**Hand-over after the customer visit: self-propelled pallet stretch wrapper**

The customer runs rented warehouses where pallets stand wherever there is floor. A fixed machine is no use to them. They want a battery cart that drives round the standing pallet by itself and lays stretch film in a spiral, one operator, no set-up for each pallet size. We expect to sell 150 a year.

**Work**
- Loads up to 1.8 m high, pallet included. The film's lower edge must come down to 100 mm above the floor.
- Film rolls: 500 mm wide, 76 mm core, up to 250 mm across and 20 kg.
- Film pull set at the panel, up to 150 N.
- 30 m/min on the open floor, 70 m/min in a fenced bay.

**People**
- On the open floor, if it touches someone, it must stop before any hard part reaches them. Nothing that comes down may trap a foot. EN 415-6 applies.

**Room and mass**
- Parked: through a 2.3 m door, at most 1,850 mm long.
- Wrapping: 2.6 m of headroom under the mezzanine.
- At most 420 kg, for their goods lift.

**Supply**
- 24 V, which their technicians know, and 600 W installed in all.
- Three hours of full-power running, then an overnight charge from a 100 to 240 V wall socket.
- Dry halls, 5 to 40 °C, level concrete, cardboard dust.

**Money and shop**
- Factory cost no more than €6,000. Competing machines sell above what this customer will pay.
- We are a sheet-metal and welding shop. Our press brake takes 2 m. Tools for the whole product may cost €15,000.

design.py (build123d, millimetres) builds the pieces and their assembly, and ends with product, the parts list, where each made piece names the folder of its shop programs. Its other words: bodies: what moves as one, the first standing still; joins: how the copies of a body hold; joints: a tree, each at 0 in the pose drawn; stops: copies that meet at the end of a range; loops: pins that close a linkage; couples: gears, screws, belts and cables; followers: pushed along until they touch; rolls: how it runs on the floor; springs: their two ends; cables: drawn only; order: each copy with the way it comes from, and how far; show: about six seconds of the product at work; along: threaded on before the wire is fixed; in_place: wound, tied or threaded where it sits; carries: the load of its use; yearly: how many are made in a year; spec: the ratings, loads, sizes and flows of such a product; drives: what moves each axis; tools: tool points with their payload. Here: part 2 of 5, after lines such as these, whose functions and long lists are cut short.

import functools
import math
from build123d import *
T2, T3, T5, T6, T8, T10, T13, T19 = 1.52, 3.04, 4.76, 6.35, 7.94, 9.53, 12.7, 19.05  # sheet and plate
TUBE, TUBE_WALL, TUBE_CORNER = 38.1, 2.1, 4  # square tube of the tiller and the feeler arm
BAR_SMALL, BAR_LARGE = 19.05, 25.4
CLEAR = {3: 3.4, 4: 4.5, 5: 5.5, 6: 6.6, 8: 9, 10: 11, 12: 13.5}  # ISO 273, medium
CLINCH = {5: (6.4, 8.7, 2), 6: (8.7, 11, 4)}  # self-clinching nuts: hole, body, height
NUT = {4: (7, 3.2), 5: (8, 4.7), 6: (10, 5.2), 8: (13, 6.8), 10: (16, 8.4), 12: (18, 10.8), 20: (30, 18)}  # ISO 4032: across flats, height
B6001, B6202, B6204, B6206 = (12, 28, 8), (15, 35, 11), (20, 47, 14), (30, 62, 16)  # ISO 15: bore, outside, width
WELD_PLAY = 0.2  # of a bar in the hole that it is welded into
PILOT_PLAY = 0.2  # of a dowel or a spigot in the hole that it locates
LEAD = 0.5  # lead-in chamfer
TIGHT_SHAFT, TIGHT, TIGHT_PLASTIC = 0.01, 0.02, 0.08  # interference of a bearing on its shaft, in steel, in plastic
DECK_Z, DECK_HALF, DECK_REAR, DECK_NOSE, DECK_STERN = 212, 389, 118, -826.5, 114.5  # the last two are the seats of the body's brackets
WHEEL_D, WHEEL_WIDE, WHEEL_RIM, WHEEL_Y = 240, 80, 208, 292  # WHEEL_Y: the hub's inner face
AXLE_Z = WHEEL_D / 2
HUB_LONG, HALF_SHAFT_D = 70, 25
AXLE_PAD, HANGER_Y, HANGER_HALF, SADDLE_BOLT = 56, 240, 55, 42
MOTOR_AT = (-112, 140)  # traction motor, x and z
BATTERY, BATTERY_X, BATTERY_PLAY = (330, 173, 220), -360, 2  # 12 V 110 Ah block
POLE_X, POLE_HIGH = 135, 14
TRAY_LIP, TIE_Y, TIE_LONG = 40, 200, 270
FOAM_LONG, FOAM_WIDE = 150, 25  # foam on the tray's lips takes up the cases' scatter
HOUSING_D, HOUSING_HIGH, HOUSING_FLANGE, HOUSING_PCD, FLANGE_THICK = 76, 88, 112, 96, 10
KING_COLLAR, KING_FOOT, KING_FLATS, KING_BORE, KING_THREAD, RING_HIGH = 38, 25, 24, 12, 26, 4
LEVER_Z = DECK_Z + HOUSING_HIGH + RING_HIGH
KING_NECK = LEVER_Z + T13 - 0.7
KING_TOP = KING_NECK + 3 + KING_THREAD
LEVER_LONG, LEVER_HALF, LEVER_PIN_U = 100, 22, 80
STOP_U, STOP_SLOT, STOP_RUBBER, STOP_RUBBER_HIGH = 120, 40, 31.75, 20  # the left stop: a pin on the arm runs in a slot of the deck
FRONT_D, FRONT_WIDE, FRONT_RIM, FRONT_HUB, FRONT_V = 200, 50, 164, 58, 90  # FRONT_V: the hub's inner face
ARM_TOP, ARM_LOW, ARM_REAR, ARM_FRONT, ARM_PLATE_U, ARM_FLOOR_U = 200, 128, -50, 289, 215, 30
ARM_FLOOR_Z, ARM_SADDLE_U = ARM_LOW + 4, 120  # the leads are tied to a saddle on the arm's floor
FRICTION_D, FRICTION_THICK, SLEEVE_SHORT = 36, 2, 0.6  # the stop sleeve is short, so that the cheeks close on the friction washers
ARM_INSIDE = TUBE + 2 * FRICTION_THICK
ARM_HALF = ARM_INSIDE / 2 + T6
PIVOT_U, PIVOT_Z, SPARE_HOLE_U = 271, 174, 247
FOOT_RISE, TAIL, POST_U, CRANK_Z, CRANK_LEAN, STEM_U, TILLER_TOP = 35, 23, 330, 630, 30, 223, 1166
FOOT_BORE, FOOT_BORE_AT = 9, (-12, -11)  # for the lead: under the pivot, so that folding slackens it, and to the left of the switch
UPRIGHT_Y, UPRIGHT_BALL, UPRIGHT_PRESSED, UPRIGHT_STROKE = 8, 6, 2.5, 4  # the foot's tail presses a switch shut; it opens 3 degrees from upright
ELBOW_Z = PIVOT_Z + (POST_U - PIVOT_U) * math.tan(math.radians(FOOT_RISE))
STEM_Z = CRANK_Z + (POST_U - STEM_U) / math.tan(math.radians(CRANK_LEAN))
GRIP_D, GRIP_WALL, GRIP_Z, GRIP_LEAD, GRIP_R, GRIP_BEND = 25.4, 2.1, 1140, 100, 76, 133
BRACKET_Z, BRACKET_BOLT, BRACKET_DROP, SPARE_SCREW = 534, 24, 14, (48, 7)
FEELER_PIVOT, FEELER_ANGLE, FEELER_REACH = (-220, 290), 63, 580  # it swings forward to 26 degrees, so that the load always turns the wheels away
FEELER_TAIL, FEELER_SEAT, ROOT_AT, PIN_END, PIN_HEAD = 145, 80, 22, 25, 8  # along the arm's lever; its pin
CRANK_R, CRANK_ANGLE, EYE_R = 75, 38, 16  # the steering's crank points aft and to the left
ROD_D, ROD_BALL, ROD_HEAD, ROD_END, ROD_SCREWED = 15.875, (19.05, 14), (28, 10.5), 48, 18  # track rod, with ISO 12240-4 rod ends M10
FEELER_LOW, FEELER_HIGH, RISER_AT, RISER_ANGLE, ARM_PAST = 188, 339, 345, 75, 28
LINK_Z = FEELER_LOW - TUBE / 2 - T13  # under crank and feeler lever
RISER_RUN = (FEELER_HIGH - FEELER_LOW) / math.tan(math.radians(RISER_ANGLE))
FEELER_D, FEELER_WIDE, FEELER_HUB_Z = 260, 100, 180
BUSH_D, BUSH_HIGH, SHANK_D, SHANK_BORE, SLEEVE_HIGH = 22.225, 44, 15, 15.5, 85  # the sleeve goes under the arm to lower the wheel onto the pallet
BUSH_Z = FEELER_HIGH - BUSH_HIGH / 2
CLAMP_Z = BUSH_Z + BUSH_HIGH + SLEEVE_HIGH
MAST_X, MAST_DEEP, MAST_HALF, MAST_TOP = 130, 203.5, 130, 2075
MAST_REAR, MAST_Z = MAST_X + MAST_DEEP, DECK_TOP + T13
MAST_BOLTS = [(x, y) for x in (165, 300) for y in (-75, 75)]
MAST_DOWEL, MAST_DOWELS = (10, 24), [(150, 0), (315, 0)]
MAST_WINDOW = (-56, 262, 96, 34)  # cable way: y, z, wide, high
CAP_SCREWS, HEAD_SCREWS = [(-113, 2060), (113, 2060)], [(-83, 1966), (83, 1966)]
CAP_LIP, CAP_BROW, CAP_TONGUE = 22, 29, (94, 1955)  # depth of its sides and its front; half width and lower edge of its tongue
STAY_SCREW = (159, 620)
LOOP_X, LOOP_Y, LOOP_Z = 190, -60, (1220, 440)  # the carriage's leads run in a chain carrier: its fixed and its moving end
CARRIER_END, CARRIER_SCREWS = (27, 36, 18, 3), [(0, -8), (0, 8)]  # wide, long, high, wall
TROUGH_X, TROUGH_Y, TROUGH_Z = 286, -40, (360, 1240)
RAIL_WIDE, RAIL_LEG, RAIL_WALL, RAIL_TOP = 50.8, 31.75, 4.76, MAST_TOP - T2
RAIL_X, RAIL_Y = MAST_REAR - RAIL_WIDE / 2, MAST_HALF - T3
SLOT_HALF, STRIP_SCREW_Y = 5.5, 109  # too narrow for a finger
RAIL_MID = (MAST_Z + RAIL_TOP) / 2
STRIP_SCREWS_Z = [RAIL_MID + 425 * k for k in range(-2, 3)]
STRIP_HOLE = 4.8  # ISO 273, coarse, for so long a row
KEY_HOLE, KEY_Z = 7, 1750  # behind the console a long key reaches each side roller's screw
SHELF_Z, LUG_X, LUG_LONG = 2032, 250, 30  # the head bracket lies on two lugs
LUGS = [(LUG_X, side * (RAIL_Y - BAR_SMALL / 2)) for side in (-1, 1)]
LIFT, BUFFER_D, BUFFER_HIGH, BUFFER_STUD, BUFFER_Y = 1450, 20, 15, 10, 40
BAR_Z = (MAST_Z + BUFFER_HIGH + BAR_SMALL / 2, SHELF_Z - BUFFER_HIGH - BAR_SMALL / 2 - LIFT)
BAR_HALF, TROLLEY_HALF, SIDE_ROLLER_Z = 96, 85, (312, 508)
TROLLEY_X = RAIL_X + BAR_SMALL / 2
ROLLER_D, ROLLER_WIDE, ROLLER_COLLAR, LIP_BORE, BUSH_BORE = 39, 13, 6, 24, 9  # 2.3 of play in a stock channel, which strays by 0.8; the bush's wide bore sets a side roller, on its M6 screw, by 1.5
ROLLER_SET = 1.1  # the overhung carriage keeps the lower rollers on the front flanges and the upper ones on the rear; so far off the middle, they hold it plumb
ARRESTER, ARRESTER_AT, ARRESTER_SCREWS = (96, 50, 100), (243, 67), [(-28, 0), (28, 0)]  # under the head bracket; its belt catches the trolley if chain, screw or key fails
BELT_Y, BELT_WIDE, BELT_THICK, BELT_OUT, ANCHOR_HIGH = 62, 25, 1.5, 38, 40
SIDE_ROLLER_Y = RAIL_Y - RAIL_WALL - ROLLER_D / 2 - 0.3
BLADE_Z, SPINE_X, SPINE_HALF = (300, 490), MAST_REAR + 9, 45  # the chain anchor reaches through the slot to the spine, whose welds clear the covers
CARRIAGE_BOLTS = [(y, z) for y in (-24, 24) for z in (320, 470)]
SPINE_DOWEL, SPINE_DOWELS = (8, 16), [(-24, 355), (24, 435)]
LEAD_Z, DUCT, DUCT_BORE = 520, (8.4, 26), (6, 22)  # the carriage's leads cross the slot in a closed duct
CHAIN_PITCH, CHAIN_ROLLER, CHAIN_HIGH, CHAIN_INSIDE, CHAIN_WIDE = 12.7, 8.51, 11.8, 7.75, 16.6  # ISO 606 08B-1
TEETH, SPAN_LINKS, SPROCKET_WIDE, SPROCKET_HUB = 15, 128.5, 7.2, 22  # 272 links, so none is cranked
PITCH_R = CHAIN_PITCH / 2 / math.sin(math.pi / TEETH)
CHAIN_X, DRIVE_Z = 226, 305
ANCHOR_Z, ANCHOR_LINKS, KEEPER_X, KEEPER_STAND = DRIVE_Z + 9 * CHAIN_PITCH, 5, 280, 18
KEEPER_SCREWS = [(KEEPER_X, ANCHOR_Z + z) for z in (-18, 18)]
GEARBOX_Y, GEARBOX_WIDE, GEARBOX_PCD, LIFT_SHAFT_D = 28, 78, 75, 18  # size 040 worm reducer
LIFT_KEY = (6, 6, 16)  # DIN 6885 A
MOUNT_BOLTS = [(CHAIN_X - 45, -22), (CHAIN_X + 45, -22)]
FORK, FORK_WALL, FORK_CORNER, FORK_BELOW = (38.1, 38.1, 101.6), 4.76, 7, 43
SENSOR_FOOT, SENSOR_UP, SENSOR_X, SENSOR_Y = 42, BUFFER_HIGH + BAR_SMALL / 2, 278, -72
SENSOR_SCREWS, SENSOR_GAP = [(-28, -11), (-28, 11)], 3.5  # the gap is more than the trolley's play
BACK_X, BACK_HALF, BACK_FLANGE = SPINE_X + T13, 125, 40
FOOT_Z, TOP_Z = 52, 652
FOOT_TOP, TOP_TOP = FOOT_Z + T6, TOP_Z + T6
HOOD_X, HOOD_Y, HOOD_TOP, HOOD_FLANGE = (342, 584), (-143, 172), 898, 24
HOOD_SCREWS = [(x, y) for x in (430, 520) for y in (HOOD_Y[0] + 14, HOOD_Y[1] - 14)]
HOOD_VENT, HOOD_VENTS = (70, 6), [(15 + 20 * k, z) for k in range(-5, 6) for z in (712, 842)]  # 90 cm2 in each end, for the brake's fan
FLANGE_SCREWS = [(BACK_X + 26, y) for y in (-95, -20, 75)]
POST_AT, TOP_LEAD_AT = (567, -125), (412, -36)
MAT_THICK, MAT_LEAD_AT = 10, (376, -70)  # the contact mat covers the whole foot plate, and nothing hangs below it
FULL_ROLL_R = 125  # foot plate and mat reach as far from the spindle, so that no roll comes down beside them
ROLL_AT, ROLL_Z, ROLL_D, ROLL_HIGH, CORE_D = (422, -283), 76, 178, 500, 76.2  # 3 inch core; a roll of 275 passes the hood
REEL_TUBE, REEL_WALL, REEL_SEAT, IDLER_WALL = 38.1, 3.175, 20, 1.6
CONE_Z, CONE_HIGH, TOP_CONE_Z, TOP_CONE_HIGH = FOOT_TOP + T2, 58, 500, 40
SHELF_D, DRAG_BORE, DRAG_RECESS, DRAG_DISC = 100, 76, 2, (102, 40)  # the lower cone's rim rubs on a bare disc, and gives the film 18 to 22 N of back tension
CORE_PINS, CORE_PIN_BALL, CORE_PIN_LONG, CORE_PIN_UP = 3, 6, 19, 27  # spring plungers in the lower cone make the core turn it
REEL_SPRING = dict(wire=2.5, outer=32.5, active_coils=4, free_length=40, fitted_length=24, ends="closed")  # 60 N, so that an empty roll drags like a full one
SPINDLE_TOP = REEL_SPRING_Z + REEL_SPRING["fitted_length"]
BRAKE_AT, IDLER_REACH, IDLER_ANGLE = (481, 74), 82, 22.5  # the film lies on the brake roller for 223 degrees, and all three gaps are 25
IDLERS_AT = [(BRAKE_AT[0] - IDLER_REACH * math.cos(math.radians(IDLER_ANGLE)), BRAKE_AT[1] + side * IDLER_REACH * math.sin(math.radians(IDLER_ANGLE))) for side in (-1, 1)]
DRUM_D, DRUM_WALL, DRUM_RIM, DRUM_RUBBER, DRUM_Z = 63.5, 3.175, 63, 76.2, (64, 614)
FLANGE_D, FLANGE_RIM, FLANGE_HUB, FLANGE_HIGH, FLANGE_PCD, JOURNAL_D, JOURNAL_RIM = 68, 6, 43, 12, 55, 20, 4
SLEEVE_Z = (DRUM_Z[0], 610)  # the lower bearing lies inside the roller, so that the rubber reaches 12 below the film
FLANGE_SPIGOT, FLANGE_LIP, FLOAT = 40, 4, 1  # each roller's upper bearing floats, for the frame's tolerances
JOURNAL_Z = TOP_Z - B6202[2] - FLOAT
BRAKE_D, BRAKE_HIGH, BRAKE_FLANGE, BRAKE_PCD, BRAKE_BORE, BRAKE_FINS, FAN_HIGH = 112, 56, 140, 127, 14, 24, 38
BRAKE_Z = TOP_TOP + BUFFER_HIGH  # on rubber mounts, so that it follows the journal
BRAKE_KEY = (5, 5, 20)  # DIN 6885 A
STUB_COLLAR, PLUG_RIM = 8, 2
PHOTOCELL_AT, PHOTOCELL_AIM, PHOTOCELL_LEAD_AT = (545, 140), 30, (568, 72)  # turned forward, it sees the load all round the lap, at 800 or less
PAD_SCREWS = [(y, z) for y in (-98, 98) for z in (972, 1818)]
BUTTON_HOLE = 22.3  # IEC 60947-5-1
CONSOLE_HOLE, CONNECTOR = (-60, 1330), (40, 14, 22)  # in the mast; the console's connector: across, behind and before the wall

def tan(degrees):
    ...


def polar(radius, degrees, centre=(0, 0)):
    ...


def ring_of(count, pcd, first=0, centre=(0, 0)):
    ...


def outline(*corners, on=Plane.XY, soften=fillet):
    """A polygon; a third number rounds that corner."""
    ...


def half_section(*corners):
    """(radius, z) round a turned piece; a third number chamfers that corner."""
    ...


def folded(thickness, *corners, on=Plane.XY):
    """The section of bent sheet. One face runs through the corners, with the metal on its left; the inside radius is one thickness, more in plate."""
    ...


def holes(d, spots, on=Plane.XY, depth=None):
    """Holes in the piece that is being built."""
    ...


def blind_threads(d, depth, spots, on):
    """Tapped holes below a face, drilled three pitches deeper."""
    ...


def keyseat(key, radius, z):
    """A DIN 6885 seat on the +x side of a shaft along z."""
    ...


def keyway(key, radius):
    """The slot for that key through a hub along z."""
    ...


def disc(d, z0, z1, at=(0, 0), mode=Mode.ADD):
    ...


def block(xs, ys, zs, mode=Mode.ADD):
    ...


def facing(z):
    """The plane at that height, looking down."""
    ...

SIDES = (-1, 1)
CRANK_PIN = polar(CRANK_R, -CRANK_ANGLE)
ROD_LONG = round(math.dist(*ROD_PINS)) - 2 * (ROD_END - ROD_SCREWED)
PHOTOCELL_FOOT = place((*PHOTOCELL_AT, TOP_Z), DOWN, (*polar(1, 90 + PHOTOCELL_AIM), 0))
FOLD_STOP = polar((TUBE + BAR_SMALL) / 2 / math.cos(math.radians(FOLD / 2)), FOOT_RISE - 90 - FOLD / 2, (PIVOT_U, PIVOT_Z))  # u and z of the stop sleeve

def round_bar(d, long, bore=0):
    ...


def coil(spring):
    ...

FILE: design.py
def make_kingpin():  # hollow for the tiller's leads, with a bushing in each mouth; z = 0 at the steering arm's top
    collar, seat, lever, neck, top = DECK_Z - ARM_TOP, B6206[0] / 2, LEVER_Z - ARM_TOP, KING_NECK - ARM_TOP, KING_TOP - ARM_TOP
    with BuildPart() as p:
        revolve(half_section((KING_BORE / 2, -T13, LEAD), (KING_FOOT / 2, -T13, 1), (KING_FOOT / 2, 0), (KING_COLLAR / 2, 0), (KING_COLLAR / 2, collar, LEAD), (seat, collar), (seat, neck, LEAD),
                             (8.6, neck), (8.6, neck + 3), (10, neck + 3), (10, top, 1.2), (KING_BORE / 2, top, LEAD)))  # M20 x 1.5
        for side in SIDES:  # flats that drive the lever
            block((-seat, seat), (side * KING_FLATS / 2, side * seat), (lever - 1, neck), Mode.SUBTRACT)
    return p.part


def kingpin_sleeve(long):
    inner, outer = B6206[0] / 2 + 0.1, KING_COLLAR / 2
    with BuildPart() as p:
        revolve(half_section((inner, 0), (outer, 0, 0.3), (outer, long, 0.3), (inner, long)))
    return p.part


def make_kingpin_ring():
    return kingpin_sleeve(RING_HIGH)


def make_kingpin_spacer():  # keeps the nut's pull off the balls
    return kingpin_sleeve(HOUSING_HIGH - 2 * B6206[2])


def make_steering_lever():
    with BuildPart() as p:
        with BuildSketch():
            add(outline((-LEVER_LONG, -LEVER_HALF, 8), (30, -LEVER_HALF, 15), (30, LEVER_HALF, 15), (-LEVER_LONG, LEVER_HALF, 8)))
            with BuildSketch(mode=Mode.SUBTRACT):
                Circle(B6206[0] / 2 + 0.15)
                Rectangle(40, KING_FLATS + 0.3, mode=Mode.INTERSECT)
        extrude(amount=T13)
        holes(BAR_SMALL + WELD_PLAY, [(-LEVER_PIN_U, 0)])
    return p.part


def make_steering_cheek():
    with BuildPart() as p:
        extrude(outline((-ARM_REAR, ARM_TOP), (-ARM_FRONT, ARM_TOP, 6), (-ARM_FRONT, ARM_LOW, 6), (-80, ARM_LOW, 30), (-25, 70, 20), (-ARM_REAR, 70, 25)), T6)
        holes(10.5, [(-PIVOT_U, PIVOT_Z), (-FOLD_STOP[0], FOLD_STOP[1])])
        holes(7, [(-SPARE_HOLE_U, z) for z in (PIVOT_Z, FOLD_STOP[1])])
        holes(BAR_LARGE + WELD_PLAY, [(0, FRONT_D / 2)])
    return p.part


def make_steering_top():
    with BuildPart() as p:
        extrude(outline((-ARM_PLATE_U, -ARM_INSIDE / 2), (-ARM_REAR, -ARM_INSIDE / 2), (-ARM_REAR, ARM_INSIDE / 2), (-ARM_PLATE_U, ARM_INSIDE / 2)), T13)
        holes(KING_FOOT + WELD_PLAY, [(0, 0)])
        holes(BAR_SMALL + WELD_PLAY, [(-STOP_U, 0)])
    return p.part


def make_steering_floor():  # closes the arm's box
    with BuildPart() as p:
        block((-ARM_PLATE_U, -ARM_FLOOR_U), (-ARM_INSIDE / 2, ARM_INSIDE / 2), (0, T6))
        holes(CLEAR[6], [(-ARM_SADDLE_U, 0)])
    return p.part


def make_switch_lug():  # welded to the end of the arm's top and to its right cheek
    left, low = UPRIGHT_Y - 11, PIVOT_Z - 12
    with BuildPart() as p:
        extrude(outline((left, low, 6), (ARM_INSIDE / 2, low), (ARM_INSIDE / 2, ARM_TOP - 4), (left, ARM_TOP - 4)), T5)
        holes(12, [(UPRIGHT_Y, PIVOT_Z)])  # M12 x 1
    return p.part


def make_steering_crank():  # welded between the cheeks' tails; the track rod hangs under it
    (x, y), half, tail = CRANK_PIN, ARM_INSIDE / 2, -ARM_REAR
    with BuildPart() as p:
        extrude(outline((tail - 30, half), (tail - 30, -half), (tail, -half), (tail, -ARM_HALF - 3), (x - EYE_R, y + 6, 6), (x - EYE_R, y - EYE_R, EYE_R - 1), (x + EYE_R, y - EYE_R, EYE_R - 1), (x + EYE_R, half, 10)), T13)
        holes(10, [CRANK_PIN])
    return p.part


def make_track_rod():
    with BuildPart() as p:
        add(round_bar(ROD_D, ROD_LONG))
        blind_threads(10, ROD_SCREWED + 7, [(0, 0)], Plane.XY.offset(ROD_LONG))
        blind_threads(10, ROD_SCREWED + 7, [(0, 0)], facing(0))
    return p.part


def make_front_axle():
    end, seat = FRONT_V + FRONT_HUB - 0.2, B6204[0] / 2
    half = [(BAR_LARGE / 2, FRONT_V, LEAD), (seat, FRONT_V), (seat, end, 1), (0, end)]
    with BuildPart() as p:
        revolve(half_section(*half, *[(c[0], -c[1], *c[2:]) for c in reversed(half)]))
        blind_threads(10, 20, [(0, 0)], Plane.XY.offset(end))
        blind_threads(10, 20, [(0, 0)], facing(-end))
    return p.part


def make_wheel_spacer():  # between the inner rings
    bore, long = B6204[0] / 2 + 0.25, FRONT_HUB - 2 * B6204[2]
    with BuildPart() as p:
        revolve(half_section((bore, 0), (14, 0, LEAD), (14, long, LEAD), (bore, long)))
    return p.part


def make_stop_sleeve():  # the tiller's foot lies on one flat when upright, and on the next when folded
    with BuildPart() as p:
        hexagon(BAR_SMALL, 0, ARM_INSIDE - SLEEVE_SHORT)
        holes(10.5, [(0, 0)])
    return p.part


def make_friction_washer():  # bonded to its cheek; the chamfer leads the tiller in
    with BuildPart() as p:
        revolve(half_section((5.25, 0), (FRICTION_D / 2, 0), (FRICTION_D / 2, FRICTION_THICK, 1), (5.25, FRICTION_THICK)))
    return p.part


# Square sections, each along x from 0: length, and the mitres at its start and its end.
CRANK_LONG = math.hypot(POST_U - STEM_U, STEM_Z - CRANK_Z)
MITRED = {
    "tiller_foot": (TAIL + math.hypot(POST_U - PIVOT_U, ELBOW_Z - PIVOT_Z), 0, (FOOT_RISE - 90) / 2),
    "tiller_post": (CRANK_Z - ELBOW_Z, (90 - FOOT_RISE) / 2, -CRANK_LEAN / 2),
    "tiller_crank": (CRANK_LONG, CRANK_LEAN / 2, CRANK_LEAN / 2),
    "tiller_stem": (TILLER_TOP - STEM_Z, -CRANK_LEAN / 2, 0),
    "feeler_root": (RISER_AT - ROOT_AT, 0, -RISER_ANGLE / 2),
    "feeler_riser": (math.hypot(RISER_RUN, FEELER_HIGH - FEELER_LOW), RISER_ANGLE / 2, RISER_ANGLE / 2),
    "feeler_head": (FEELER_REACH + ARM_PAST - RISER_AT - RISER_RUN, -RISER_ANGLE / 2, 0),
}


def mitred(name, solid=False):
    long, start, end = MITRED[name]
    with BuildPart() as p:
        with BuildSketch(Plane.YZ.offset(-TUBE)):
            if solid:
                Rectangle(TUBE, TUBE)
            else:
                RectangleRounded(TUBE, TUBE, TUBE_CORNER)
                RectangleRounded(TUBE - 2 * TUBE_WALL, TUBE - 2 * TUBE_WALL, TUBE_CORNER - TUBE_WALL, mode=Mode.SUBTRACT)
        extrude(amount=long + 2 * TUBE)
        split(bisect_by=Plane((0, 0, 0), z_dir=(1, -tan(start), 0)), keep=Keep.TOP)
        split(bisect_by=Plane((long, 0, 0), z_dir=(1, -tan(end), 0)), keep=Keep.BOTTOM)
    return p.part


def make_tiller_foot():
    """Solid bar: it bears the pivot's clamp and the stop."""
    with BuildPart() as p:
        add(mitred("tiller_foot", solid=True))
        holes(10.2, [(TAIL, 0)])
        holes(FOOT_BORE, [FOOT_BORE_AT], Plane.YZ)
    return p.part


def make_tiller_post():
    return mitred("tiller_post")


def make_tiller_crank():
    return mitred("tiller_crank")


def make_tiller_stem():
    return mitred("tiller_stem")


def make_tiller_cap():
    with BuildPart() as p:
        with BuildSketch():
            RectangleRounded(TUBE, TUBE, TUBE_CORNER)
            Circle(BUTTON_HOLE / 2 - 0.15, mode=Mode.SUBTRACT)  # M22 x 1.5 for the rocker
        extrude(amount=T5)
    return p.part


GRIP_TAIL = (GRIP_LEAD + GRIP_R * math.sin(math.radians(GRIP_BEND))) / -math.cos(math.radians(GRIP_BEND))


def make_grip():
    """Leaves the stem's side (x = 0) square, and comes back to it at a slant."""
    with BuildPart() as p:
        with BuildLine():
            Line((-GRIP_D, 0), (GRIP_LEAD, 0))
            bow = JernArc((GRIP_LEAD, 0), (1, 0), GRIP_R, -GRIP_BEND)
            PolarLine(bow @ 1, GRIP_TAIL + 2 * GRIP_D, -GRIP_BEND)
        with BuildSketch(Plane.YZ.offset(-GRIP_D)):
            Circle(GRIP_D / 2)
            Circle(GRIP_D / 2 - GRIP_WALL, mode=Mode.SUBTRACT)
        sweep()
        split(bisect_by=Plane.YZ, keep=Keep.TOP)
    return p.part


def make_bracket_plate():
    with BuildPart() as p:
        extrude(outline((-36, 34, 3), (55, 34), (65, 25), (75, 34), (102, 34, 3), (102, -5, 3), (35, -84, 3), (-36, -48, 3)), T3)
        holes(CLEAR[6], [(side * BRACKET_BOLT, -BRACKET_DROP) for side in SIDES])
        holes(CLINCH[6][0], [SPARE_SCREW])
    return p.part


def make_bracket_hood():
    """The folded half of the black bracket; y = 0 lies on the post."""
    with BuildPart() as p:
        extrude(folded(T3, (0, -30), (0, 18), (-46, -12), (-46, -56), on=Plane.YZ.offset(-36)), 84)
        holes(CLINCH[6][0], [(side * BRACKET_BOLT, -BRACKET_DROP) for side in SIDES], Plane.XZ, 5)
    return p.part


def make_feeler_pin():  # z = 0 on the upper bearing; a screw from below draws lever, hub and inner rings up against its head
    seat, long = B6206[0] / 2, DECK_Z + HOUSING_HIGH - LINK_Z - 0.7
    with BuildPart() as p:
        revolve(half_section((0, -long), (PIN_END / 2, -long, 1), (PIN_END / 2, T13 - long), (seat, T13 - long, 1), (seat, 0), (KING_COLLAR / 2, 0), (KING_COLLAR / 2, PIN_HEAD, 1), (0, PIN_HEAD)))
        blind_threads(10, 22, [(0, 0)], facing(-long))
    return p.part


def make_feeler_hub():
    return kingpin_sleeve(DECK_Z - LINK_Z - T13)


def make_feeler_lever():  # the arm lies on its seat, and its tail takes the track rod
    edge = [(-FEELER_TAIL - EYE_R, EYE_R - 1, 14), (0, 30, 60), (FEELER_SEAT, 24, 5)]
    with BuildPart() as p:
        extrude(outline(*edge, *[(x, -y, r) for x, y, r in reversed(edge)]), T13)
        holes(PIN_END + 0.3, [(0, 0)])
        holes(10, [(-FEELER_TAIL, 0)])
    return p.part


def make_feeler_root():
    return mitred("feeler_root")


def make_feeler_riser():
    return mitred("feeler_riser")


def make_feeler_head():
    with BuildPart() as p:
        add(mitred("feeler_head"))
        holes(22.5, [(MITRED["feeler_head"][0] - ARM_PAST, 0)], Plane.XZ)
    return p.part


def make_feeler_bush():
    bore, outer = SHANK_BORE / 2, BUSH_D / 2
    with BuildPart() as p:
        revolve(half_section((bore, 0), (outer, 0, LEAD), (outer, BUSH_HIGH, LEAD), (bore, BUSH_HIGH)))
    return p.part


def make_height_sleeve():
    bore = SHANK_BORE / 2
    with BuildPart() as p:
        revolve(half_section((bore, 0), (BAR_SMALL / 2, 0, LEAD), (BAR_SMALL / 2, SLEEVE_HIGH, LEAD), (bore, SLEEVE_HIGH)))
    return p.part


def make_feeler_spindle():  # from quenched and tempered bar; z = 0 under the wheel's hub
    seat, shoulder, top = B6204[0] / 2, BUSH_Z - FEELER_HUB_Z, CLAMP_Z - FEELER_HUB_Z - 2
    with BuildPart() as p:
        revolve(half_section((0, 0.2), (seat, 0.2, 1), (seat, FRONT_HUB), (12.5, FRONT_HUB, LEAD), (12.5, FRONT_HUB + 8, 1), (9.5, FRONT_HUB + 8), (9.5, shoulder, LEAD), (SHANK_D / 2, shoulder), (SHANK_D / 2, top, LEAD),
                             (3.8, top), (3.8, top + 3), (5, top + 3), (5, top + 17, 1), (0, top + 17)))  # M10
        blind_threads(10, 20, [(0, 0)], facing(0.2))
    return p.part


# ================================================================ mast
def make_mast():
    with BuildPart() as p:
        extrude(folded(T3, (MAST_REAR, MAST_HALF), (MAST_X, MAST_HALF), (MAST_X, -MAST_HALF), (MAST_REAR, -MAST_HALF), on=Plane.XY.offset(MAST_Z)), RAIL_TOP - T2 - MAST_Z)
        front = Plane.YZ.offset(MAST_X)
        with BuildSketch(front):
            with Locations(MAST_WINDOW[:2]):
                RectangleRounded(*MAST_WINDOW[2:], 8)
        extrude(amount=T3, mode=Mode.SUBTRACT)
        holes(CLINCH[6][0], PAD_SCREWS + CAP_SCREWS, front, 5)
        holes(KEY_HOLE, [(side * SIDE_ROLLER_Y, KEY_Z) for side in SIDES], front, 5)
        holes(CLEAR[8], HEAD_SCREWS, front, 5)
        holes(CONNECTOR[0] + 0.5, [CONSOLE_HOLE], front, 5)
        holes(CLEAR[8], [STAY_SCREW], Plane.XZ, 2 * MAST_HALF)
    return p.part


def sensor_screws():
    return [(SENSOR_X + x, SENSOR_Y + y) for x, y in SENSOR_SCREWS]


BUFFERS = [(RAIL_X, side * BUFFER_Y) for side in SIDES]


def make_mast_foot():
    with BuildPart() as p:
        extrude(outline((MAST_X, -MAST_HALF, 6), (MAST_REAR, -MAST_HALF), (MAST_REAR, MAST_HALF), (MAST_X, MAST_HALF, 6)), T13)
        holes(12, MAST_BOLTS)
        holes(MAST_DOWEL[0] + PILOT_PLAY, MAST_DOWELS)
        holes(CLEAR[6], MOUNT_BOLTS)
        holes(6, BUFFERS)
        holes(5, sensor_screws())
    return p.part


def make_rail():
    half = RAIL_WIDE / 2
    with BuildPart() as p:
        extrude(outline((-half, 0), (half, 0), (half, RAIL_LEG), (half - RAIL_WALL, RAIL_LEG), (half - RAIL_WALL, RAIL_WALL), (RAIL_WALL - half, RAIL_WALL), (RAIL_WALL - half, RAIL_LEG), (-half, RAIL_LEG)), RAIL_TOP - MAST_Z)
        holes(4, [(RAIL_Y - STRIP_SCREW_Y, z - MAST_Z) for z in STRIP_SCREWS_Z], Plane.YZ.offset(half), 2 * RAIL_WALL)
        holes(KEY_HOLE, [(RAIL_Y - SIDE_ROLLER_Y, z - MAST_Z) for z in (KEY_Z, 2 * RAIL_MID - KEY_Z)], Plane.YZ.offset(-half), 2 * RAIL_WALL)  # either end may be up
    return p.part


def make_slot_cover():
    with BuildPart() as p:
        extrude(outline((SLOT_HALF, MAST_Z, 3), (MAST_HALF, MAST_Z), (MAST_HALF, RAIL_TOP), (SLOT_HALF, RAIL_TOP, 3)), T2)
        holes(STRIP_HOLE, [(STRIP_SCREW_Y, z) for z in STRIP_SCREWS_Z], depth=5)
    return p.part


def make_mast_cap():
    """It lies on the rails and laps the mast's sides; its tongue runs down the front, under the head bracket's screws."""
    (tongue, low), half, lip = CAP_TONGUE, MAST_HALF + 0.3, MAST_TOP - CAP_LIP
    edge = [(half, MAST_TOP), (half, MAST_TOP - CAP_BROW), (tongue, MAST_TOP - CAP_BROW, 3), (tongue, low, 4)]
    with BuildPart() as p:
        extrude(folded(T2, (MAST_X, low), (MAST_X, RAIL_TOP), (MAST_REAR, RAIL_TOP), on=Plane.XZ), half - 2 * T2, both=True)
        extrude(outline(*edge, *[(-y, z, *r) for y, z, *r in reversed(edge)], on=Plane.YZ), MAST_REAR, mode=Mode.INTERSECT)
        extrude(folded(T2, (-half, lip), (-half, RAIL_TOP), (half, RAIL_TOP), (half, lip), on=Plane.YZ.offset(MAST_X + 2 * T2)), MAST_DEEP - 2 * T2)
        holes(CLEAR[6], CAP_SCREWS, Plane.YZ.offset(MAST_X), 5)
        holes(CLEAR[8], HEAD_SCREWS, Plane.YZ.offset(MAST_X), 5)
    return p.part


def make_head_lug():
    with BuildPart() as p:
        Box(LUG_LONG, BAR_SMALL, BAR_SMALL)
        holes(6, [(0, 0)])
    return p.part


def make_carrier_trough():  # the carrier hangs in it, walled off from the lift chain
    with BuildPart() as p:
        extrude(folded(T2, (LOOP_X, -RAIL_Y), (LOOP_X, TROUGH_Y), (TROUGH_X, TROUGH_Y), on=Plane.XY.offset(TROUGH_Z[0])), TROUGH_Z[1] - TROUGH_Z[0])
        holes(CLINCH[5][0], [(LOOP_Y + y, LOOP_Z[0] + z) for y, z in CARRIER_SCREWS], Plane.YZ.offset(LOOP_X), 5)
    return p.part


def make_cable_stay():  # keeps the rising leads off the chain
    x, z = STAY_SCREW
    with BuildPart() as p:
        extrude(folded(T3, (x - 14, -RAIL_Y), (x + 20, -RAIL_Y), (x + 20, RAIL_Y), (x - 14, RAIL_Y), on=Plane.XY.offset(z)), 15, both=True)
        holes(CLEAR[8], [STAY_SCREW], Plane.XZ, 2 * MAST_HALF)
    return p.part


def make_sensor_bracket():
    with BuildPart() as p:
        extrude(folded(T5, (-SENSOR_FOOT, 0), (0, 0), (0, SENSOR_UP + 16), on=Plane.XZ), 20, both=True)
        holes(CLEAR[5], SENSOR_SCREWS, depth=6)
        holes(12, [(0, SENSOR_UP)], Plane.YZ, 6)  # M12 x 1
    return p.part


def make_gearbox_mount():
    high = DRIVE_Z - MAST_Z
    with BuildPart() as p:
        extrude(folded(T6, (MOUNT_BOLTS[0][1] - 16, 0), (GEARBOX_Y, 0), (GEARBOX_Y, high + 45), on=Plane.YZ), 60, both=True)
        upright = Plane.XZ.offset(-GEARBOX_Y)
        holes(36, [(0, high)], upright, 8)
        holes(CLEAR[6], ring_of(4, GEARBOX_PCD, 45, (0, high)), upright, 8)
        holes(6, [(x - CHAIN_X, y) for x, y in MOUNT_BOLTS], depth=8)
    return p.part


LIFT_SEATS = (SPROCKET_WIDE / 2 - SPROCKET_HUB, SPROCKET_WIDE / 2, GEARBOX_Y, GEARBOX_Y + GEARBOX_WIDE)  # along y: sprocket, collar, reducer
LIFT_KEYS = (SPROCKET_WIDE / 2 - SPROCKET_HUB / 2, GEARBOX_Y + 20)


def make_lift_shaft():
    a, b, c, d = LIFT_SEATS
    seat = LIFT_SHAFT_D / 2 - 0.015
    with BuildPart() as p:
        revolve(half_section((0, a + 0.3), (seat, a + 0.3, LEAD), (seat, b), (12, b, LEAD), (12, c, LEAD), (seat, c), (seat, d - 0.3, LEAD), (0, d - 0.3)))
        for z in LIFT_KEYS:
            keyseat(LIFT_KEY, LIFT_SHAFT_D / 2, z)
        blind_threads(6, 13, [(0, 0)], Plane.XY.offset(d - 0.3))
        blind_threads(6, 13, [(0, 0)], facing(a + 0.3))
    return p.part


def arrester_screws():
    return [(ARRESTER_AT[0] + x, ARRESTER_AT[1] + y) for x, y in ARRESTER_SCREWS]


def make_head_bracket():  # carries the chain's tensioner, the fall arrester, the upper buffers and the upper limit switch
    front, rear, wing, rails = MAST_X + T3, RAIL_X + 14, RAIL_Y - 1, RAIL_X - RAIL_WIDE / 2 - 3
    edge = [(front, 100), (front + 50, 100), (LUG_X - LUG_LONG, wing), (rails, wing, 5), (rails, 93, 3), (rear, 93, 5)]
    shelf = Plane.XY.offset(SHELF_Z)
    with BuildPart() as p:
        extrude(folded(T8, (rear, SHELF_Z + T8), (front, SHELF_Z + T8), (front, 1930), on=Plane.XZ), wing, both=True)
        extrude(outline(*edge, *[(x, -y, *r) for x, y, *r in reversed(edge)]), MAST_TOP, mode=Mode.INTERSECT)
        holes(8, HEAD_SCREWS, Plane.YZ.offset(front), 10)
        holes(CLEAR[10], [(CHAIN_X, 0)], shelf, 10)
        holes(CLEAR[6], LUGS, shelf, 10)
        holes(CLEAR[8], arrester_screws(), shelf, 10)
        holes(6, BUFFERS, shelf, 10)
        holes(5, sensor_screws(), shelf, 10)
    return p.part


def make_tensioner_fork():  # a slice of box tube round the idler sprocket
    long, wide, high = FORK
    with BuildPart() as p:
        with BuildSketch(Plane.YZ):
            RectangleRounded(wide, high, FORK_CORNER)
            RectangleRounded(wide - 2 * FORK_WALL, high - 2 * FORK_WALL, FORK_CORNER - FORK_WALL, mode=Mode.SUBTRACT)
        extrude(amount=long / 2, both=True)
        holes(12.2, [(0, FORK_BELOW - high / 2)], Plane.XZ)
        holes(10.5, [(0, 0)], Plane.XY.offset(high / 2), 2 * FORK_WALL)
        holes(24, [(0, 0)], facing(-high / 2), 2 * FORK_WALL)  # for the tension screw and its socket wrench
    return p.part


# ================================================================ trolley
def duct_seat(on):
    """The window that takes one end of the lead duct."""
    with BuildSketch(on) as s:
        with Locations((0, LEAD_Z)):
            Rectangle(DUCT[0] + 0.4, DUCT[1] + 0.4)
    extrude(s.sketch, T8, mode=Mode.SUBTRACT)


def make_lead_duct():
    """Shut in between trolley plate and carriage back by its shoulders; its ends stand out of both."""
    with BuildPart() as p:
        with BuildSketch(Plane.YZ.offset(TROLLEY_X - 2)):
            RectangleRounded(*DUCT, 2)
        extrude(amount=BACK_X + T5 - TROLLEY_X + 4)
        block((TROLLEY_X + T8 + 0.2, BACK_X - 0.2), (-DUCT[0] / 2, DUCT[0] / 2), (-DUCT[1] / 2 - 3, DUCT[1] / 2 + 3))
        with BuildSketch(Plane.YZ.offset(TROLLEY_X - 2)):
            RectangleRounded(*DUCT_BORE, 1.5)
        extrude(amount=BACK_X, mode=Mode.SUBTRACT)
    return p.part


def make_carrier_lug():
    """Holds the carrier's moving end ahead of the trolley's bars."""
    with BuildPart() as p:
        Box(BAR_LARGE, CARRIER_END[1], BAR_LARGE)
        blind_threads(5, 10, CARRIER_SCREWS, Plane.XY.offset(BAR_LARGE / 2))
    return p.part

def make_trolley_plate():
    edge = [(TROLLEY_HALF, BAR_Z[0] - BAR_SMALL / 2 + 1, 5)]
    for z in SIDE_ROLLER_Z:
        edge += [(TROLLEY_HALF, z - 20, 4), (SIDE_ROLLER_Y + 14, z - 20, 8), (SIDE_ROLLER_Y + 14, z + 20, 8), (TROLLEY_HALF, z + 20, 4)]
    edge += [(TROLLEY_HALF, BAR_Z[1] + BAR_SMALL / 2 - 1, 5)]
    with BuildPart() as p:
        extrude(outline(*edge, *[(-y, z, r) for y, z, r in reversed(edge)]), T8)
        block([side * (T6 + WELD_PLAY) / 2 for side in SIDES], (BLADE_Z[0] - WELD_PLAY, BLADE_Z[1] + WELD_PLAY), (0, T8), Mode.SUBTRACT)
        holes(6, [(side * SIDE_ROLLER_Y, z) for side in SIDES for z in SIDE_ROLLER_Z])
        duct_seat(Plane.XY)
    return p.part


def make_trolley_bar():
    """The lower one is turned over, so that its rollers stand forward; it takes the arrester's belt."""
    with BuildPart() as p:
        with BuildSketch():
            Rectangle(BAR_SMALL, BAR_SMALL)
        extrude(amount=BAR_HALF, both=True)
        blind_threads(8, 14, [(ROLLER_SET, 0)], Plane.XY.offset(BAR_HALF))
        blind_threads(8, 14, [(ROLLER_SET, 0)], facing(-BAR_HALF))
        holes(8, [(0, BELT_Y)], Plane.YZ)
    return p.part


def make_trolley_spine():
    low, high, half = BLADE_Z[0] - 5, BLADE_Z[1] + 5, SPINE_HALF
    with BuildPart() as p:
        extrude(outline((-half, low, 8), (half, low, 8), (half, high, 8), (-half, high, 8)), T13)
        holes(10, CARRIAGE_BOLTS)
        holes(SPINE_DOWEL[0], SPINE_DOWELS)
    return p.part


def roller_seat(at, degrees):
    """The gap between two teeth, in the sketch that is being drawn."""
    r = CHAIN_ROLLER / 2 + 0.1
    with Locations(Pos(*at) * Rot(0, 0, degrees)):
        Circle(r, mode=Mode.SUBTRACT)
        Polygon(polar(r, -118), (5, -r * 1.75), (5, r * 1.75), polar(r, 118), align=None, mode=Mode.SUBTRACT)


def make_chain_anchor():
    """A comb that the chain's rollers lie in; its tall end passes through the trolley plate and the mast's slot."""
    line, half = CHAIN_X + PITCH_R, (ANCHOR_LINKS / 2 + 0.3) * CHAIN_PITCH
    with BuildPart() as p:
        with BuildSketch():
            add(outline((line - 2, ANCHOR_Z - half), (TROLLEY_X, ANCHOR_Z - half), (TROLLEY_X, BLADE_Z[0]), (SPINE_X, BLADE_Z[0]), (SPINE_X, BLADE_Z[1]), (TROLLEY_X, BLADE_Z[1]), (TROLLEY_X, ANCHOR_Z + half), (line - 2, ANCHOR_Z + half)))
            for k in range(-ANCHOR_LINKS // 2, ANCHOR_LINKS // 2 + 2):
                roller_seat((line, ANCHOR_Z + k * CHAIN_PITCH), 180)
        extrude(amount=T6 / 2, both=True)
        holes(CLINCH[6][0], KEEPER_SCREWS)
    return p.part


def make_chain_keeper():
    front, side = CHAIN_X + PITCH_R - CHAIN_HIGH / 2 - 0.3, KEEPER_STAND - T6 / 2
    with BuildPart() as p:
        extrude(folded(T3, (front, -12), (front, side), (KEEPER_X + 12, side), on=Plane.XY.offset(ANCHOR_Z)), 30, both=True)
        holes(CLEAR[6], KEEPER_SCREWS, Plane.XZ.offset(-side), 5)
    return p.part


def make_guide_roller():
    """Its lip lies between the bearing and the trolley, so that it can't walk off either way."""
    seat, wide = B6001[1] - TIGHT_PLASTIC, B6001[2]
    with BuildPart() as p:
        revolve(half_section((seat / 2, 0, 0.3), (ROLLER_D / 2, 0, 1), (ROLLER_D / 2, ROLLER_WIDE, 1), (LIP_BORE / 2, ROLLER_WIDE), (LIP_BORE / 2, wide), (seat / 2, wide)))
    return p.part


def bearing_stub(collar, bore, fit):
    seat, wide = B6001[0] + fit, B6001[2]
    with BuildPart() as p:
        revolve(half_section((bore / 2, 0), (8, 0, 0.3), (8, collar, 0.3), (seat / 2, collar), (seat / 2, collar + wide - 0.1, 0.3), (bore / 2, collar + wide - 0.1)))
    return p.part


def make_roller_bush():
    return bearing_stub(ROLLER_COLLAR, BUSH_BORE, 0)


# ================================================================ film carriage
def make_carriage_back():
    with BuildPart() as p:
        extrude(folded(T5, (BACK_X + BACK_FLANGE, TOP_Z), (BACK_X, TOP_Z), (BACK_X, FOOT_TOP), on=Plane.XZ), BACK_HALF, both=True)
        holes(CLEAR[10], CARRIAGE_BOLTS, Plane.YZ.offset(BACK_X), 6)
        holes(SPINE_DOWEL[0] + PILOT_PLAY, SPINE_DOWELS, Plane.YZ.offset(BACK_X), 6)
        duct_seat(Plane.YZ.offset(BACK_X))
        holes(CLINCH[6][0], FLANGE_SCREWS, Plane.XY.offset(TOP_Z), 6)
    return p.part


def foot_outline():
    (front, rear), (x, y), r = HOOD_X, ROLL_AT, FULL_ROLL_R
    return outline((front, HOOD_Y[1], 12), (front, y + r, 12), (x - r, y + 80, 12), (x - r, y - r, r - 1), (x + r, y - r, r - 1), (x + r, y + 40, 12), (rear, HOOD_Y[0] - 45, 12), (rear, HOOD_Y[1], 12))


def make_foot_plate():
    with BuildPart() as p:
        extrude(foot_outline(), T6)
        holes(12, [MAT_LEAD_AT])
        holes(BAR_LARGE + WELD_PLAY, [ROLL_AT])
        holes(CLEAR[6], [*IDLERS_AT, BRAKE_AT])
        holes(CLEAR[8], [POST_AT])
    return p.part


def photocell_screws():
    return [tuple((PHOTOCELL_FOOT * Pos(*at)).position)[:2] for at in SENSOR_SCREWS]


def make_top_plate():
    with BuildPart() as p:
        extrude(outline(*[(HOOD_X[i], HOOD_Y[k], 3) for i, k in ((0, 0), (1, 0), (1, 1), (0, 1))]), T6)
        holes(FLANGE_SPIGOT + PILOT_PLAY, [BRAKE_AT])
        holes(20, [TOP_LEAD_AT])
        holes(12, [PHOTOCELL_LEAD_AT])
        holes(6, ring_of(3, FLANGE_PCD, 0, BRAKE_AT) + ring_of(4, BRAKE_PCD, 0, BRAKE_AT))
        holes(5, photocell_screws())
        holes(CLEAR[6], IDLERS_AT + HOOD_SCREWS)
        holes(CLEAR[6], FLANGE_SCREWS)
        with Locations((*POST_AT, T6)):
            CounterSinkHole(CLEAR[8] / 2, 9, counter_sink_angle=90)  # ISO 10642 M8
    return p.part


def make_carriage_post():
    with BuildPart() as p:
        add(round_bar(BAR_SMALL, TOP_Z - FOOT_TOP))
        blind_threads(8, 18, [(0, 0)], Plane.XY.offset(TOP_Z - FOOT_TOP))
        blind_threads(8, 18, [(0, 0)], facing(0))
    return p.part


def make_hood():
    left, right = HOOD_Y
    with BuildPart() as p:
        extrude(folded(T2, (right - HOOD_FLANGE, TOP_TOP), (right, TOP_TOP), (right, HOOD_TOP), (left, HOOD_TOP), (left, TOP_TOP), (left + HOOD_FLANGE, TOP_TOP), on=Plane.YZ.offset(HOOD_X[0])), HOOD_X[1] - HOOD_X[0])
        holes(CLINCH[5][0], HOOD_SCREWS, Plane.XY.offset(TOP_TOP), 3)
    return p.part


def make_hood_end():
    left, right, low, high = HOOD_Y[0] + T2, HOOD_Y[1] - T2, TOP_TOP + T2, HOOD_TOP - T2
    with BuildPart() as p:
        extrude(outline((left, low, 2), (right, low, 2), (right, high, 2), (left, high, 2)), T2)
        with BuildSketch():
            with Locations(*HOOD_VENTS):
                SlotOverall(*HOOD_VENT, rotation=90)
        extrude(amount=T2, mode=Mode.SUBTRACT)
    return p.part


def make_roll_spindle():
    with BuildPart() as p:
        add(round_bar(BAR_LARGE, SPINDLE_TOP - FOOT_Z))
        blind_threads(10, 20, [(0, 0)], Plane.XY.offset(SPINDLE_TOP - FOOT_Z))
    return p.part


CONE_BORE, CONE_SEAT, CONE_D = BAR_LARGE + 0.4, REEL_TUBE + 0.3, CORE_D - 0.4
CONE_SCREWS_Z = (CONE_HIGH - REEL_SEAT / 2, REEL_SEAT / 2)  # a set screw holds each cone on the tube


CORE_PIN_PLACES = [Rot(0, 0, 360 * k / CORE_PINS) * Plane.YZ.offset(CONE_D / 2).location * Pos(0, CORE_PIN_UP) for k in range(CORE_PINS)]


def make_drag_disc():  # bonded to the foot plate
    return round_bar(DRAG_DISC[0], T2, DRAG_DISC[1])


def make_reel_spring():
    return coil(REEL_SPRING)


def make_lower_cone():  # z = 0 on the drag disc
    shelf, rim = ROLL_Z - CONE_Z, SHELF_D / 2
    with BuildPart() as p:
        revolve(half_section((CONE_BORE / 2, DRAG_RECESS, LEAD), (DRAG_BORE / 2, DRAG_RECESS), (DRAG_BORE / 2, 0, LEAD), (rim, 0, 1), (rim, shelf, 1), (CONE_D / 2, shelf), (CONE_D / 2, CONE_HIGH - 15), (CONE_D / 2 - 4, CONE_HIGH),
                             (CONE_SEAT / 2, CONE_HIGH, LEAD), (CONE_SEAT / 2, CONE_HIGH - REEL_SEAT), (CONE_BORE / 2, CONE_HIGH - REEL_SEAT)))
        holes(6, [(0, CONE_SCREWS_Z[0])], Plane.YZ.offset(CONE_D / 2), CONE_D / 3)
        for at in CORE_PIN_PLACES:
            holes(10, [(0, 0)], Plane(at), CONE_D / 2)
    return p.part


def make_upper_cone():
    with BuildPart() as p:
        revolve(half_section((CONE_SEAT / 2, 0, LEAD), (CONE_D / 2, 0, 1), (CONE_D / 2, REEL_SEAT), (CONE_D / 2 - 8, TOP_CONE_HIGH), (CONE_BORE / 2, TOP_CONE_HIGH), (CONE_BORE / 2, REEL_SEAT), (CONE_SEAT / 2, REEL_SEAT)))
        holes(6, [(0, CONE_SCREWS_Z[1])], Plane.YZ.offset(CONE_D / 2), CONE_D / 3)
    return p.part


REEL_Z = CONE_Z + CONE_HIGH - REEL_SEAT
IDLER_Z_LOW = FOOT_TOP + STUB_COLLAR
IDLER_LONG = TOP_Z - FOOT_TOP - 2 * (STUB_COLLAR + PLUG_RIM) - FLOAT


def make_reel_tube():
    return round_bar(REEL_TUBE, TOP_CONE_Z + REEL_SEAT - REEL_Z, REEL_TUBE - 2 * REEL_WALL)


def make_idler_tube():
    return round_bar(REEL_TUBE, IDLER_LONG, REEL_TUBE - 2 * IDLER_WALL)


def make_idler_plug():
    seat, wide = B6001[1] - TIGHT, B6001[2]
    plug = REEL_TUBE / 2 - IDLER_WALL - 0.12  # bonded, since a drawn tube's bore strays too far for a press fit
    with BuildPart() as p:
        revolve(half_section((seat / 2, 0, 0.3), (19, 0, 0.3), (19, PLUG_RIM), (plug, PLUG_RIM), (plug, 20, 1), (LIP_BORE / 2, 20), (LIP_BORE / 2, wide), (seat / 2, wide)))
    return p.part


def make_idler_stub():
    return bearing_stub(STUB_COLLAR, 6, -0.01)


def make_roller_tube():
    return round_bar(DRUM_D, DRUM_Z[1] - DRUM_Z[0], DRUM_D - 2 * DRUM_WALL)


def make_roller_sleeve():
    return round_bar(DRUM_RUBBER, SLEEVE_Z[1] - SLEEVE_Z[0], DRUM_D + 0.05)


ROLLER_PLUG_SEAT = IDLER_Z_LOW + B6001[2] - DRUM_Z[0]


def make_roller_plug():  # z = 0 at the tube's end; bonded like an idler's plug, and it runs on the same stub
    seat, plug = (B6001[1] - TIGHT) / 2, DRUM_D / 2 - DRUM_WALL - 0.12
    with BuildPart() as p:
        revolve(half_section((seat, -PLUG_RIM, LEAD), (DRUM_RIM / 2, -PLUG_RIM, 0.3), (DRUM_RIM / 2, 0), (plug, 0), (plug, 20, 1), (LIP_BORE / 2, 20), (LIP_BORE / 2, ROLLER_PLUG_SEAT), (seat, ROLLER_PLUG_SEAT)))
    return p.part


BRAKE_KEY_Z = BRAKE_Z + 24


def make_upper_journal():  # z = 0 at the tube's end; the 6202 bearing sits on its shoulder
    shoulder, end, shaft = JOURNAL_Z - DRUM_Z[1], BRAKE_Z + 44 - DRUM_Z[1], BRAKE_BORE / 2 - 0.02
    plug, seat = DRUM_D / 2 - DRUM_WALL - 0.1, (B6202[0] + TIGHT_SHAFT) / 2
    with BuildPart() as p:
        revolve(half_section((0, -10), (plug, -10, 1), (plug, 0), (DRUM_RIM / 2, 0), (DRUM_RIM / 2, JOURNAL_RIM, LEAD), (JOURNAL_D / 2, JOURNAL_RIM), (JOURNAL_D / 2, shoulder, 0.3), (seat, shoulder),
                             (seat, shoulder + B6202[2] - LEAD), (shaft, shoulder + B6202[2]), (shaft, end, LEAD), (0, end)))
        keyseat(BRAKE_KEY, BRAKE_BORE / 2, BRAKE_KEY_Z - DRUM_Z[1])
    return p.part


def make_bearing_flange():  # z = 0 on the plate, which its spigot enters
    seat, rim, hub = (B6202[1] + 0.02) / 2, FLANGE_D / 2, FLANGE_HUB / 2
    with BuildPart() as p:
        revolve(half_section((seat - 3, -FLANGE_LIP), (FLANGE_SPIGOT / 2, -FLANGE_LIP, LEAD), (FLANGE_SPIGOT / 2, 0), (rim, 0, LEAD), (rim, FLANGE_RIM, LEAD), (hub, FLANGE_RIM), (hub, FLANGE_HIGH, LEAD), (seat, FLANGE_HIGH, LEAD), (seat, 0), (seat - 3, 0)))
        holes(CLEAR[6], ring_of(3, FLANGE_PCD))
    return p.part


# ================================================================ bought parts
def hexagon(flats, z0, z1, mode=Mode.ADD):
    with BuildSketch(Plane.XY.offset(z0)) as s:
        RegularPolygon(flats / 2, 6, major_radius=False)
    extrude(s.sketch, z1 - z0, mode=mode)


@functools.cache
def screw(standard, d, long):
    key = {3: 2.5, 4: 3, 5: 4, 6: 5, 8: 6, 10: 8, 12: 10}[d]
    shank = [(0, -long), (d / 2, -long, min(0.12 * d, 0.6))]
    with BuildPart() as p:
        if standard == "ISO4762":
            head = {3: 5.5, 5: 8.5, 6: 10, 8: 13, 10: 16, 12: 18}[d] / 2
            revolve(half_section(*shank, (d / 2, 0), (head, 0), (head, d, d / 10), (0, d)))
            hexagon(key, 0.45 * d, d, Mode.SUBTRACT)
        elif standard == "ISO7380":
            head, high = {4: 7.6, 5: 9.5, 6: 10.5, 8: 14, 10: 17.5}[d] / 2, 0.55 * d
            revolve(half_section(*shank, (d / 2, 0), (head, 0), (head, 0.15 * high), (0.9 * head, 0.4 * high), (0.7 * head, 0.72 * high), (0.42 * head, high), (0, high)))
            hexagon(0.6 * d, 0.3 * high, high, Mode.SUBTRACT)
        elif standard == "ISO10642":
            revolve(half_section(*shank, (d / 2, -0.62 * d), (1.12 * d, 0), (0, 0)))
            hexagon(0.62 * d, -0.44 * d, 0, Mode.SUBTRACT)
        elif standard == "ISO4026":
            revolve(half_section(*shank, (d / 2, 0), (0, 0)))
            hexagon(d / 2, -0.6 * d, 0, Mode.SUBTRACT)
        else:
            revolve(half_section(*shank, (d / 2, 0), (0, 0)))
            hexagon(NUT[d][0], 0, {5: 3.5, 10: 6.4, 12: 7.5}[d])
    return p.part


@functools.cache
def nut(d, insert=0, high=None):
    with BuildPart() as p:
        hexagon(NUT[d][0], 0, high or NUT[d][1])
        if insert:
            disc(0.92 * NUT[d][0], NUT[d][1], NUT[d][1] + insert)
        holes(d, [(0, 0)])
    return p.part


@functools.cache
def washer(bore, outside, thick):
    return round_bar(outside, thick, bore)


@functools.cache
def bearing(size, inner):
    """The balls are drawn as a rib on the inner ring"""
    bore, outside, wide = size
    gap = 0 if inner else 0.05
    race, low, high = bore / 2 + 0.16 * (outside - bore) + gap, 0.3 * wide - gap, 0.7 * wide + gap
    rim = (bore if inner else outside) / 2
    with BuildPart() as p:
        revolve(half_section((rim, 0), (race, 0), (race, low), (race + 1.2, low), (race + 1.2, high), (race, high), (race, wide), (rim, wide)))
    return p.part


@functools.cache
def shaft_key(key):
    with BuildPart() as p:
        with BuildSketch(Plane.YZ):
            SlotOverall(key[2], key[0], rotation=90)
        extrude(amount=key[1])
    return p.part


def make_tie_rod():
    with BuildPart() as p:
        disc(8, -TIE_LONG, 0)
    return p.part


def dowel(d, long):
    with BuildPart() as p:
        revolve(half_section((0, 0), (d / 2, 0, d / 10), (d / 2, long, d / 10), (0, long)))
    return p.part


def stand_off(long):
    return washer(6, CLINCH[6][0], long)


def make_rod_end():
    """The eye, with its M10 shank along x."""
    with BuildPart() as p:
        Cylinder(ROD_HEAD[0] / 2, ROD_HEAD[1])
        with Locations(Plane.YZ.offset(ROD_END / 2)):
            Cylinder(5, ROD_END)
        Sphere(ROD_BALL[0] / 2 + 0.05, mode=Mode.SUBTRACT)
    return p.part


def make_rod_ball():
    with BuildPart() as p:
        Sphere(ROD_BALL[0] / 2)
        Cylinder(ROD_BALL[0], ROD_BALL[1], mode=Mode.INTERSECT)
        holes(10.05, [(0, 0)])
    return p.part


def make_carrier_end():
    wide, long, high, wall = CARRIER_END
    with BuildPart() as p:
        block((-wide / 2, wide / 2), (-long / 2, long / 2), (0, high))
        block((wall - wide / 2, wide / 2 - wall), (-long, long), (wall, high), Mode.SUBTRACT)
        holes(CLEAR[5], CARRIER_SCREWS)
    return p.part


def make_console_socket():
    d, behind, _ = CONNECTOR
    with BuildPart() as p:
        revolve(half_section((0, -behind), (d / 2, -behind, 1), (d / 2, 0), (d / 2 + 3, 0), (d / 2 + 3, 3), (0, 3)))
    return p.part


def make_console_plug():
    d, _, before = CONNECTOR
    with BuildPart() as p:
        revolve(half_section((0, 3), (d / 2 - 1, 3), (d / 2 - 1, 14, 1), (d / 2 - 5, 14), (d / 2 - 5, before, 1), (0, before)))
    return p.part


def make_connector_nut():
    with BuildPart() as p:
        hexagon(46, 0, 7)
        holes(CONNECTOR[0], [(0, 0)])
    return p.part


@functools.cache
def clinch_nut(d):
    hole, body, high = CLINCH[d]
    with BuildPart() as p:
        revolve(half_section((d / 2, -0.9), (hole / 2, -0.9), (hole / 2, 0), (body / 2, 0), (body / 2, high), (d / 2, high)))
    return p.part


def make_earth_lug():
    with BuildPart() as p:
        disc(10, 0, 1)
        block((4, 9), (-2.5, 2.5), (0, 1))
        block((9, 17), (-2.5, 2.5), (0, 5))
        holes(5.3, [(0, 0)])
    return p.part


def make_edge_strip():
    """Lines a cable window."""
    wide, high = MAST_WINDOW[2:]
    with BuildPart() as p:
        for grow, z0, z1, mode in ((0.02, -5, 0, Mode.ADD), (2, 0, 1.6, Mode.ADD), (-1.5, -5, 1.6, Mode.SUBTRACT)):
            with BuildSketch(Plane.XY.offset(z0)):
                RectangleRounded(wide + 2 * grow, high + 2 * grow, 8 + grow)
            extrude(amount=z1 - z0, mode=mode)
    return p.part


def make_foot_mat():
    with BuildPart() as p:
        extrude(foot_outline(), -MAT_THICK)
        holes(12, [*IDLERS_AT, BRAKE_AT])  # screw heads lie 5 and more behind its face
        holes(16, [POST_AT])
        holes(14, [MAT_LEAD_AT], depth=MAT_THICK - 2)
    return p.part


WHEEL_KEY = (8, 7, 40)  # DIN 6885 A
MOTOR_ENDS = (40, 215, 255, 277)  # to the left of the middle: flange, motor, brake, encoder


def make_transaxle():
    """Along z, with the motor toward +z."""
    motor = (MOTOR_AT[0], MOTOR_AT[1] - AXLE_Z)
    flange, can, brake, encoder = MOTOR_ENDS
    with BuildPart() as p:
        with BuildSketch():
            Circle(74)
            with Locations(motor):
                Circle(56)
            add(outline((10, 73), (-10, -73), (motor[0] - 16, motor[1] - 53), (motor[0] + 2, motor[1] + 55)))
        extrude(amount=flange, both=True)
        disc(50, 8 - WHEEL_Y, WHEEL_Y - 8)
        for side in SIDES:
            disc(84, *sorted((side * flange, side * (flange + 22))))
            block((-AXLE_PAD / 2, AXLE_PAD / 2), (-AXLE_PAD / 2, AXLE_PAD / 2), (side * (HANGER_Y - 22), side * (HANGER_Y + 22)))
        disc(100, flange, can, motor)
        disc(84, can, brake, motor)
        disc(52, brake, encoder, motor)
        block((motor[0] - 4, motor[0] + 4), (motor[1] - 90, motor[1]), (brake - 18, brake - 2))  # the brake's release lever
        for side in SIDES:
            disc(30.1, *sorted((side * 30, side * WHEEL_Y)), mode=Mode.SUBTRACT)
    return p.part


def make_half_shaft():
    end = WHEEL_Y + HUB_LONG - 0.5
    with BuildPart() as p:
        revolve(half_section((0, 30.05), (15, 30.05), (15, WHEEL_Y), (HALF_SHAFT_D / 2, WHEEL_Y), (HALF_SHAFT_D / 2, end, 1), (0, end)))
        keyseat(WHEEL_KEY, HALF_SHAFT_D / 2, WHEEL_Y + 24)
        blind_threads(10, 22, [(0, 0)], Plane.XY.offset(end))
    return p.part


def tyre(rim, d, z0, wide, edge):
    with BuildPart() as p:
        revolve(outline((rim / 2, z0), (d / 2, z0, edge), (d / 2, z0 + wide, edge), (rim / 2, z0 + wide), on=Plane.XZ))
    return p.part


def make_rear_tyre():
    return tyre(WHEEL_RIM, WHEEL_D, 8, WHEEL_WIDE, 6)


def make_rear_wheel():
    rim, face = WHEEL_RIM / 2, 8 + WHEEL_WIDE
    with BuildPart() as p:
        revolve(outline((HALF_SHAFT_D / 2 + 0.02, 0), (27, 0), (30, 40, 6), (rim - 14, 40, 6), (rim - 9, 8), (rim, 8), (rim, face), (rim - 9, face, 3), (rim - 14, 52, 8), (31, 52, 6), (27, HUB_LONG, 3), (HALF_SHAFT_D / 2 + 0.02, HUB_LONG), on=Plane.XZ))
        keyway(WHEEL_KEY, HALF_SHAFT_D / 2)
        holes(34, ring_of(5, 126, 10), Plane.XY.offset(52), 4)
    return p.part


def idle_wheel(rim, low, high, web, tight):
    """A dished centre with a seat for a 6204 bearing at each end of its hub."""
    seat, wide = B6204[1] - tight, B6204[2]
    with BuildPart() as p:
        revolve(outline((seat / 2, 0), (30, 0, 2), (31, web[0], 4), (rim / 2 - 14, web[0], 8), (rim / 2 - 7, low, 2), (rim / 2, low), (rim / 2, high), (rim / 2 - 7, high, 2), (rim / 2 - 14, web[1], 8), (31, web[1], 4), (30, FRONT_HUB, 2),
                        (seat / 2, FRONT_HUB), (seat / 2, FRONT_HUB - wide), (seat / 2 - 3, FRONT_HUB - wide), (seat / 2 - 3, wide), (seat / 2, wide), on=Plane.XZ))
    return p.part


def make_front_wheel():
    with BuildPart() as p:
        add(idle_wheel(FRONT_RIM, 4, 4 + FRONT_WIDE, (22, 36), TIGHT_PLASTIC))
        with BuildSketch(Plane.XY.offset(36)):
            with PolarLocations(48, 5, 20):
                SlotOverall(38, 18, rotation=90)
        extrude(amount=-4, mode=Mode.SUBTRACT)
    return p.part


def make_front_tyre():
    return tyre(FRONT_RIM, FRONT_D, 4, FRONT_WIDE, 8)


FEELER_TYRE_Z = -34


def make_feeler_wheel():
    return idle_wheel(FRONT_RIM, FEELER_TYRE_Z + 2, FEELER_TYRE_Z + FEELER_WIDE - 2, (27, 31), TIGHT)


def make_feeler_tyre():
    with BuildPart() as p:
        add(tyre(FRONT_RIM, FEELER_D, FEELER_TYRE_Z, FEELER_WIDE, 20))
        for k in range(4):  # ribbed tread
            z = FEELER_TYRE_Z + 24 + 16 * k
            add(Pos(0, 0, z) * round_bar(FEELER_D + 2, 4, FEELER_D - 6), mode=Mode.SUBTRACT)
    return p.part


def make_clamp_lever():
    with BuildPart() as p:
        revolve(half_section((0, 0), (9, 0), (10, 14), (8, 32, 2), (0, 32)))
        with BuildSketch(Plane((0, 0, 20), z_dir=(1, 0, tan(25)))):
            RectangleRounded(9, 12, 3)
        extrude(amount=66, taper=1)
        blind_threads(10, 18, [(0, 0)], facing(0))
    return p.part


def make_battery():
    long, wide, high = BATTERY
    with BuildPart() as p:
        block((-long / 2, long / 2), (-wide / 2, wide / 2), (0, high))
        fillet(p.edges().filter_by(Axis.Z), 8)
        fillet(p.edges().group_by(Axis.Z)[0], 4)
        for side in SIDES:
            disc(20, high, high + POLE_HIGH, (side * POLE_X, 0))  # M8 terminals
    return p.part


def make_battery_pad():
    with BuildPart() as p:
        block((-FOAM_LONG / 2, FOAM_LONG / 2), (-FOAM_WIDE / 2, FOAM_WIDE / 2), (0, BATTERY_PLAY))
    return p.part
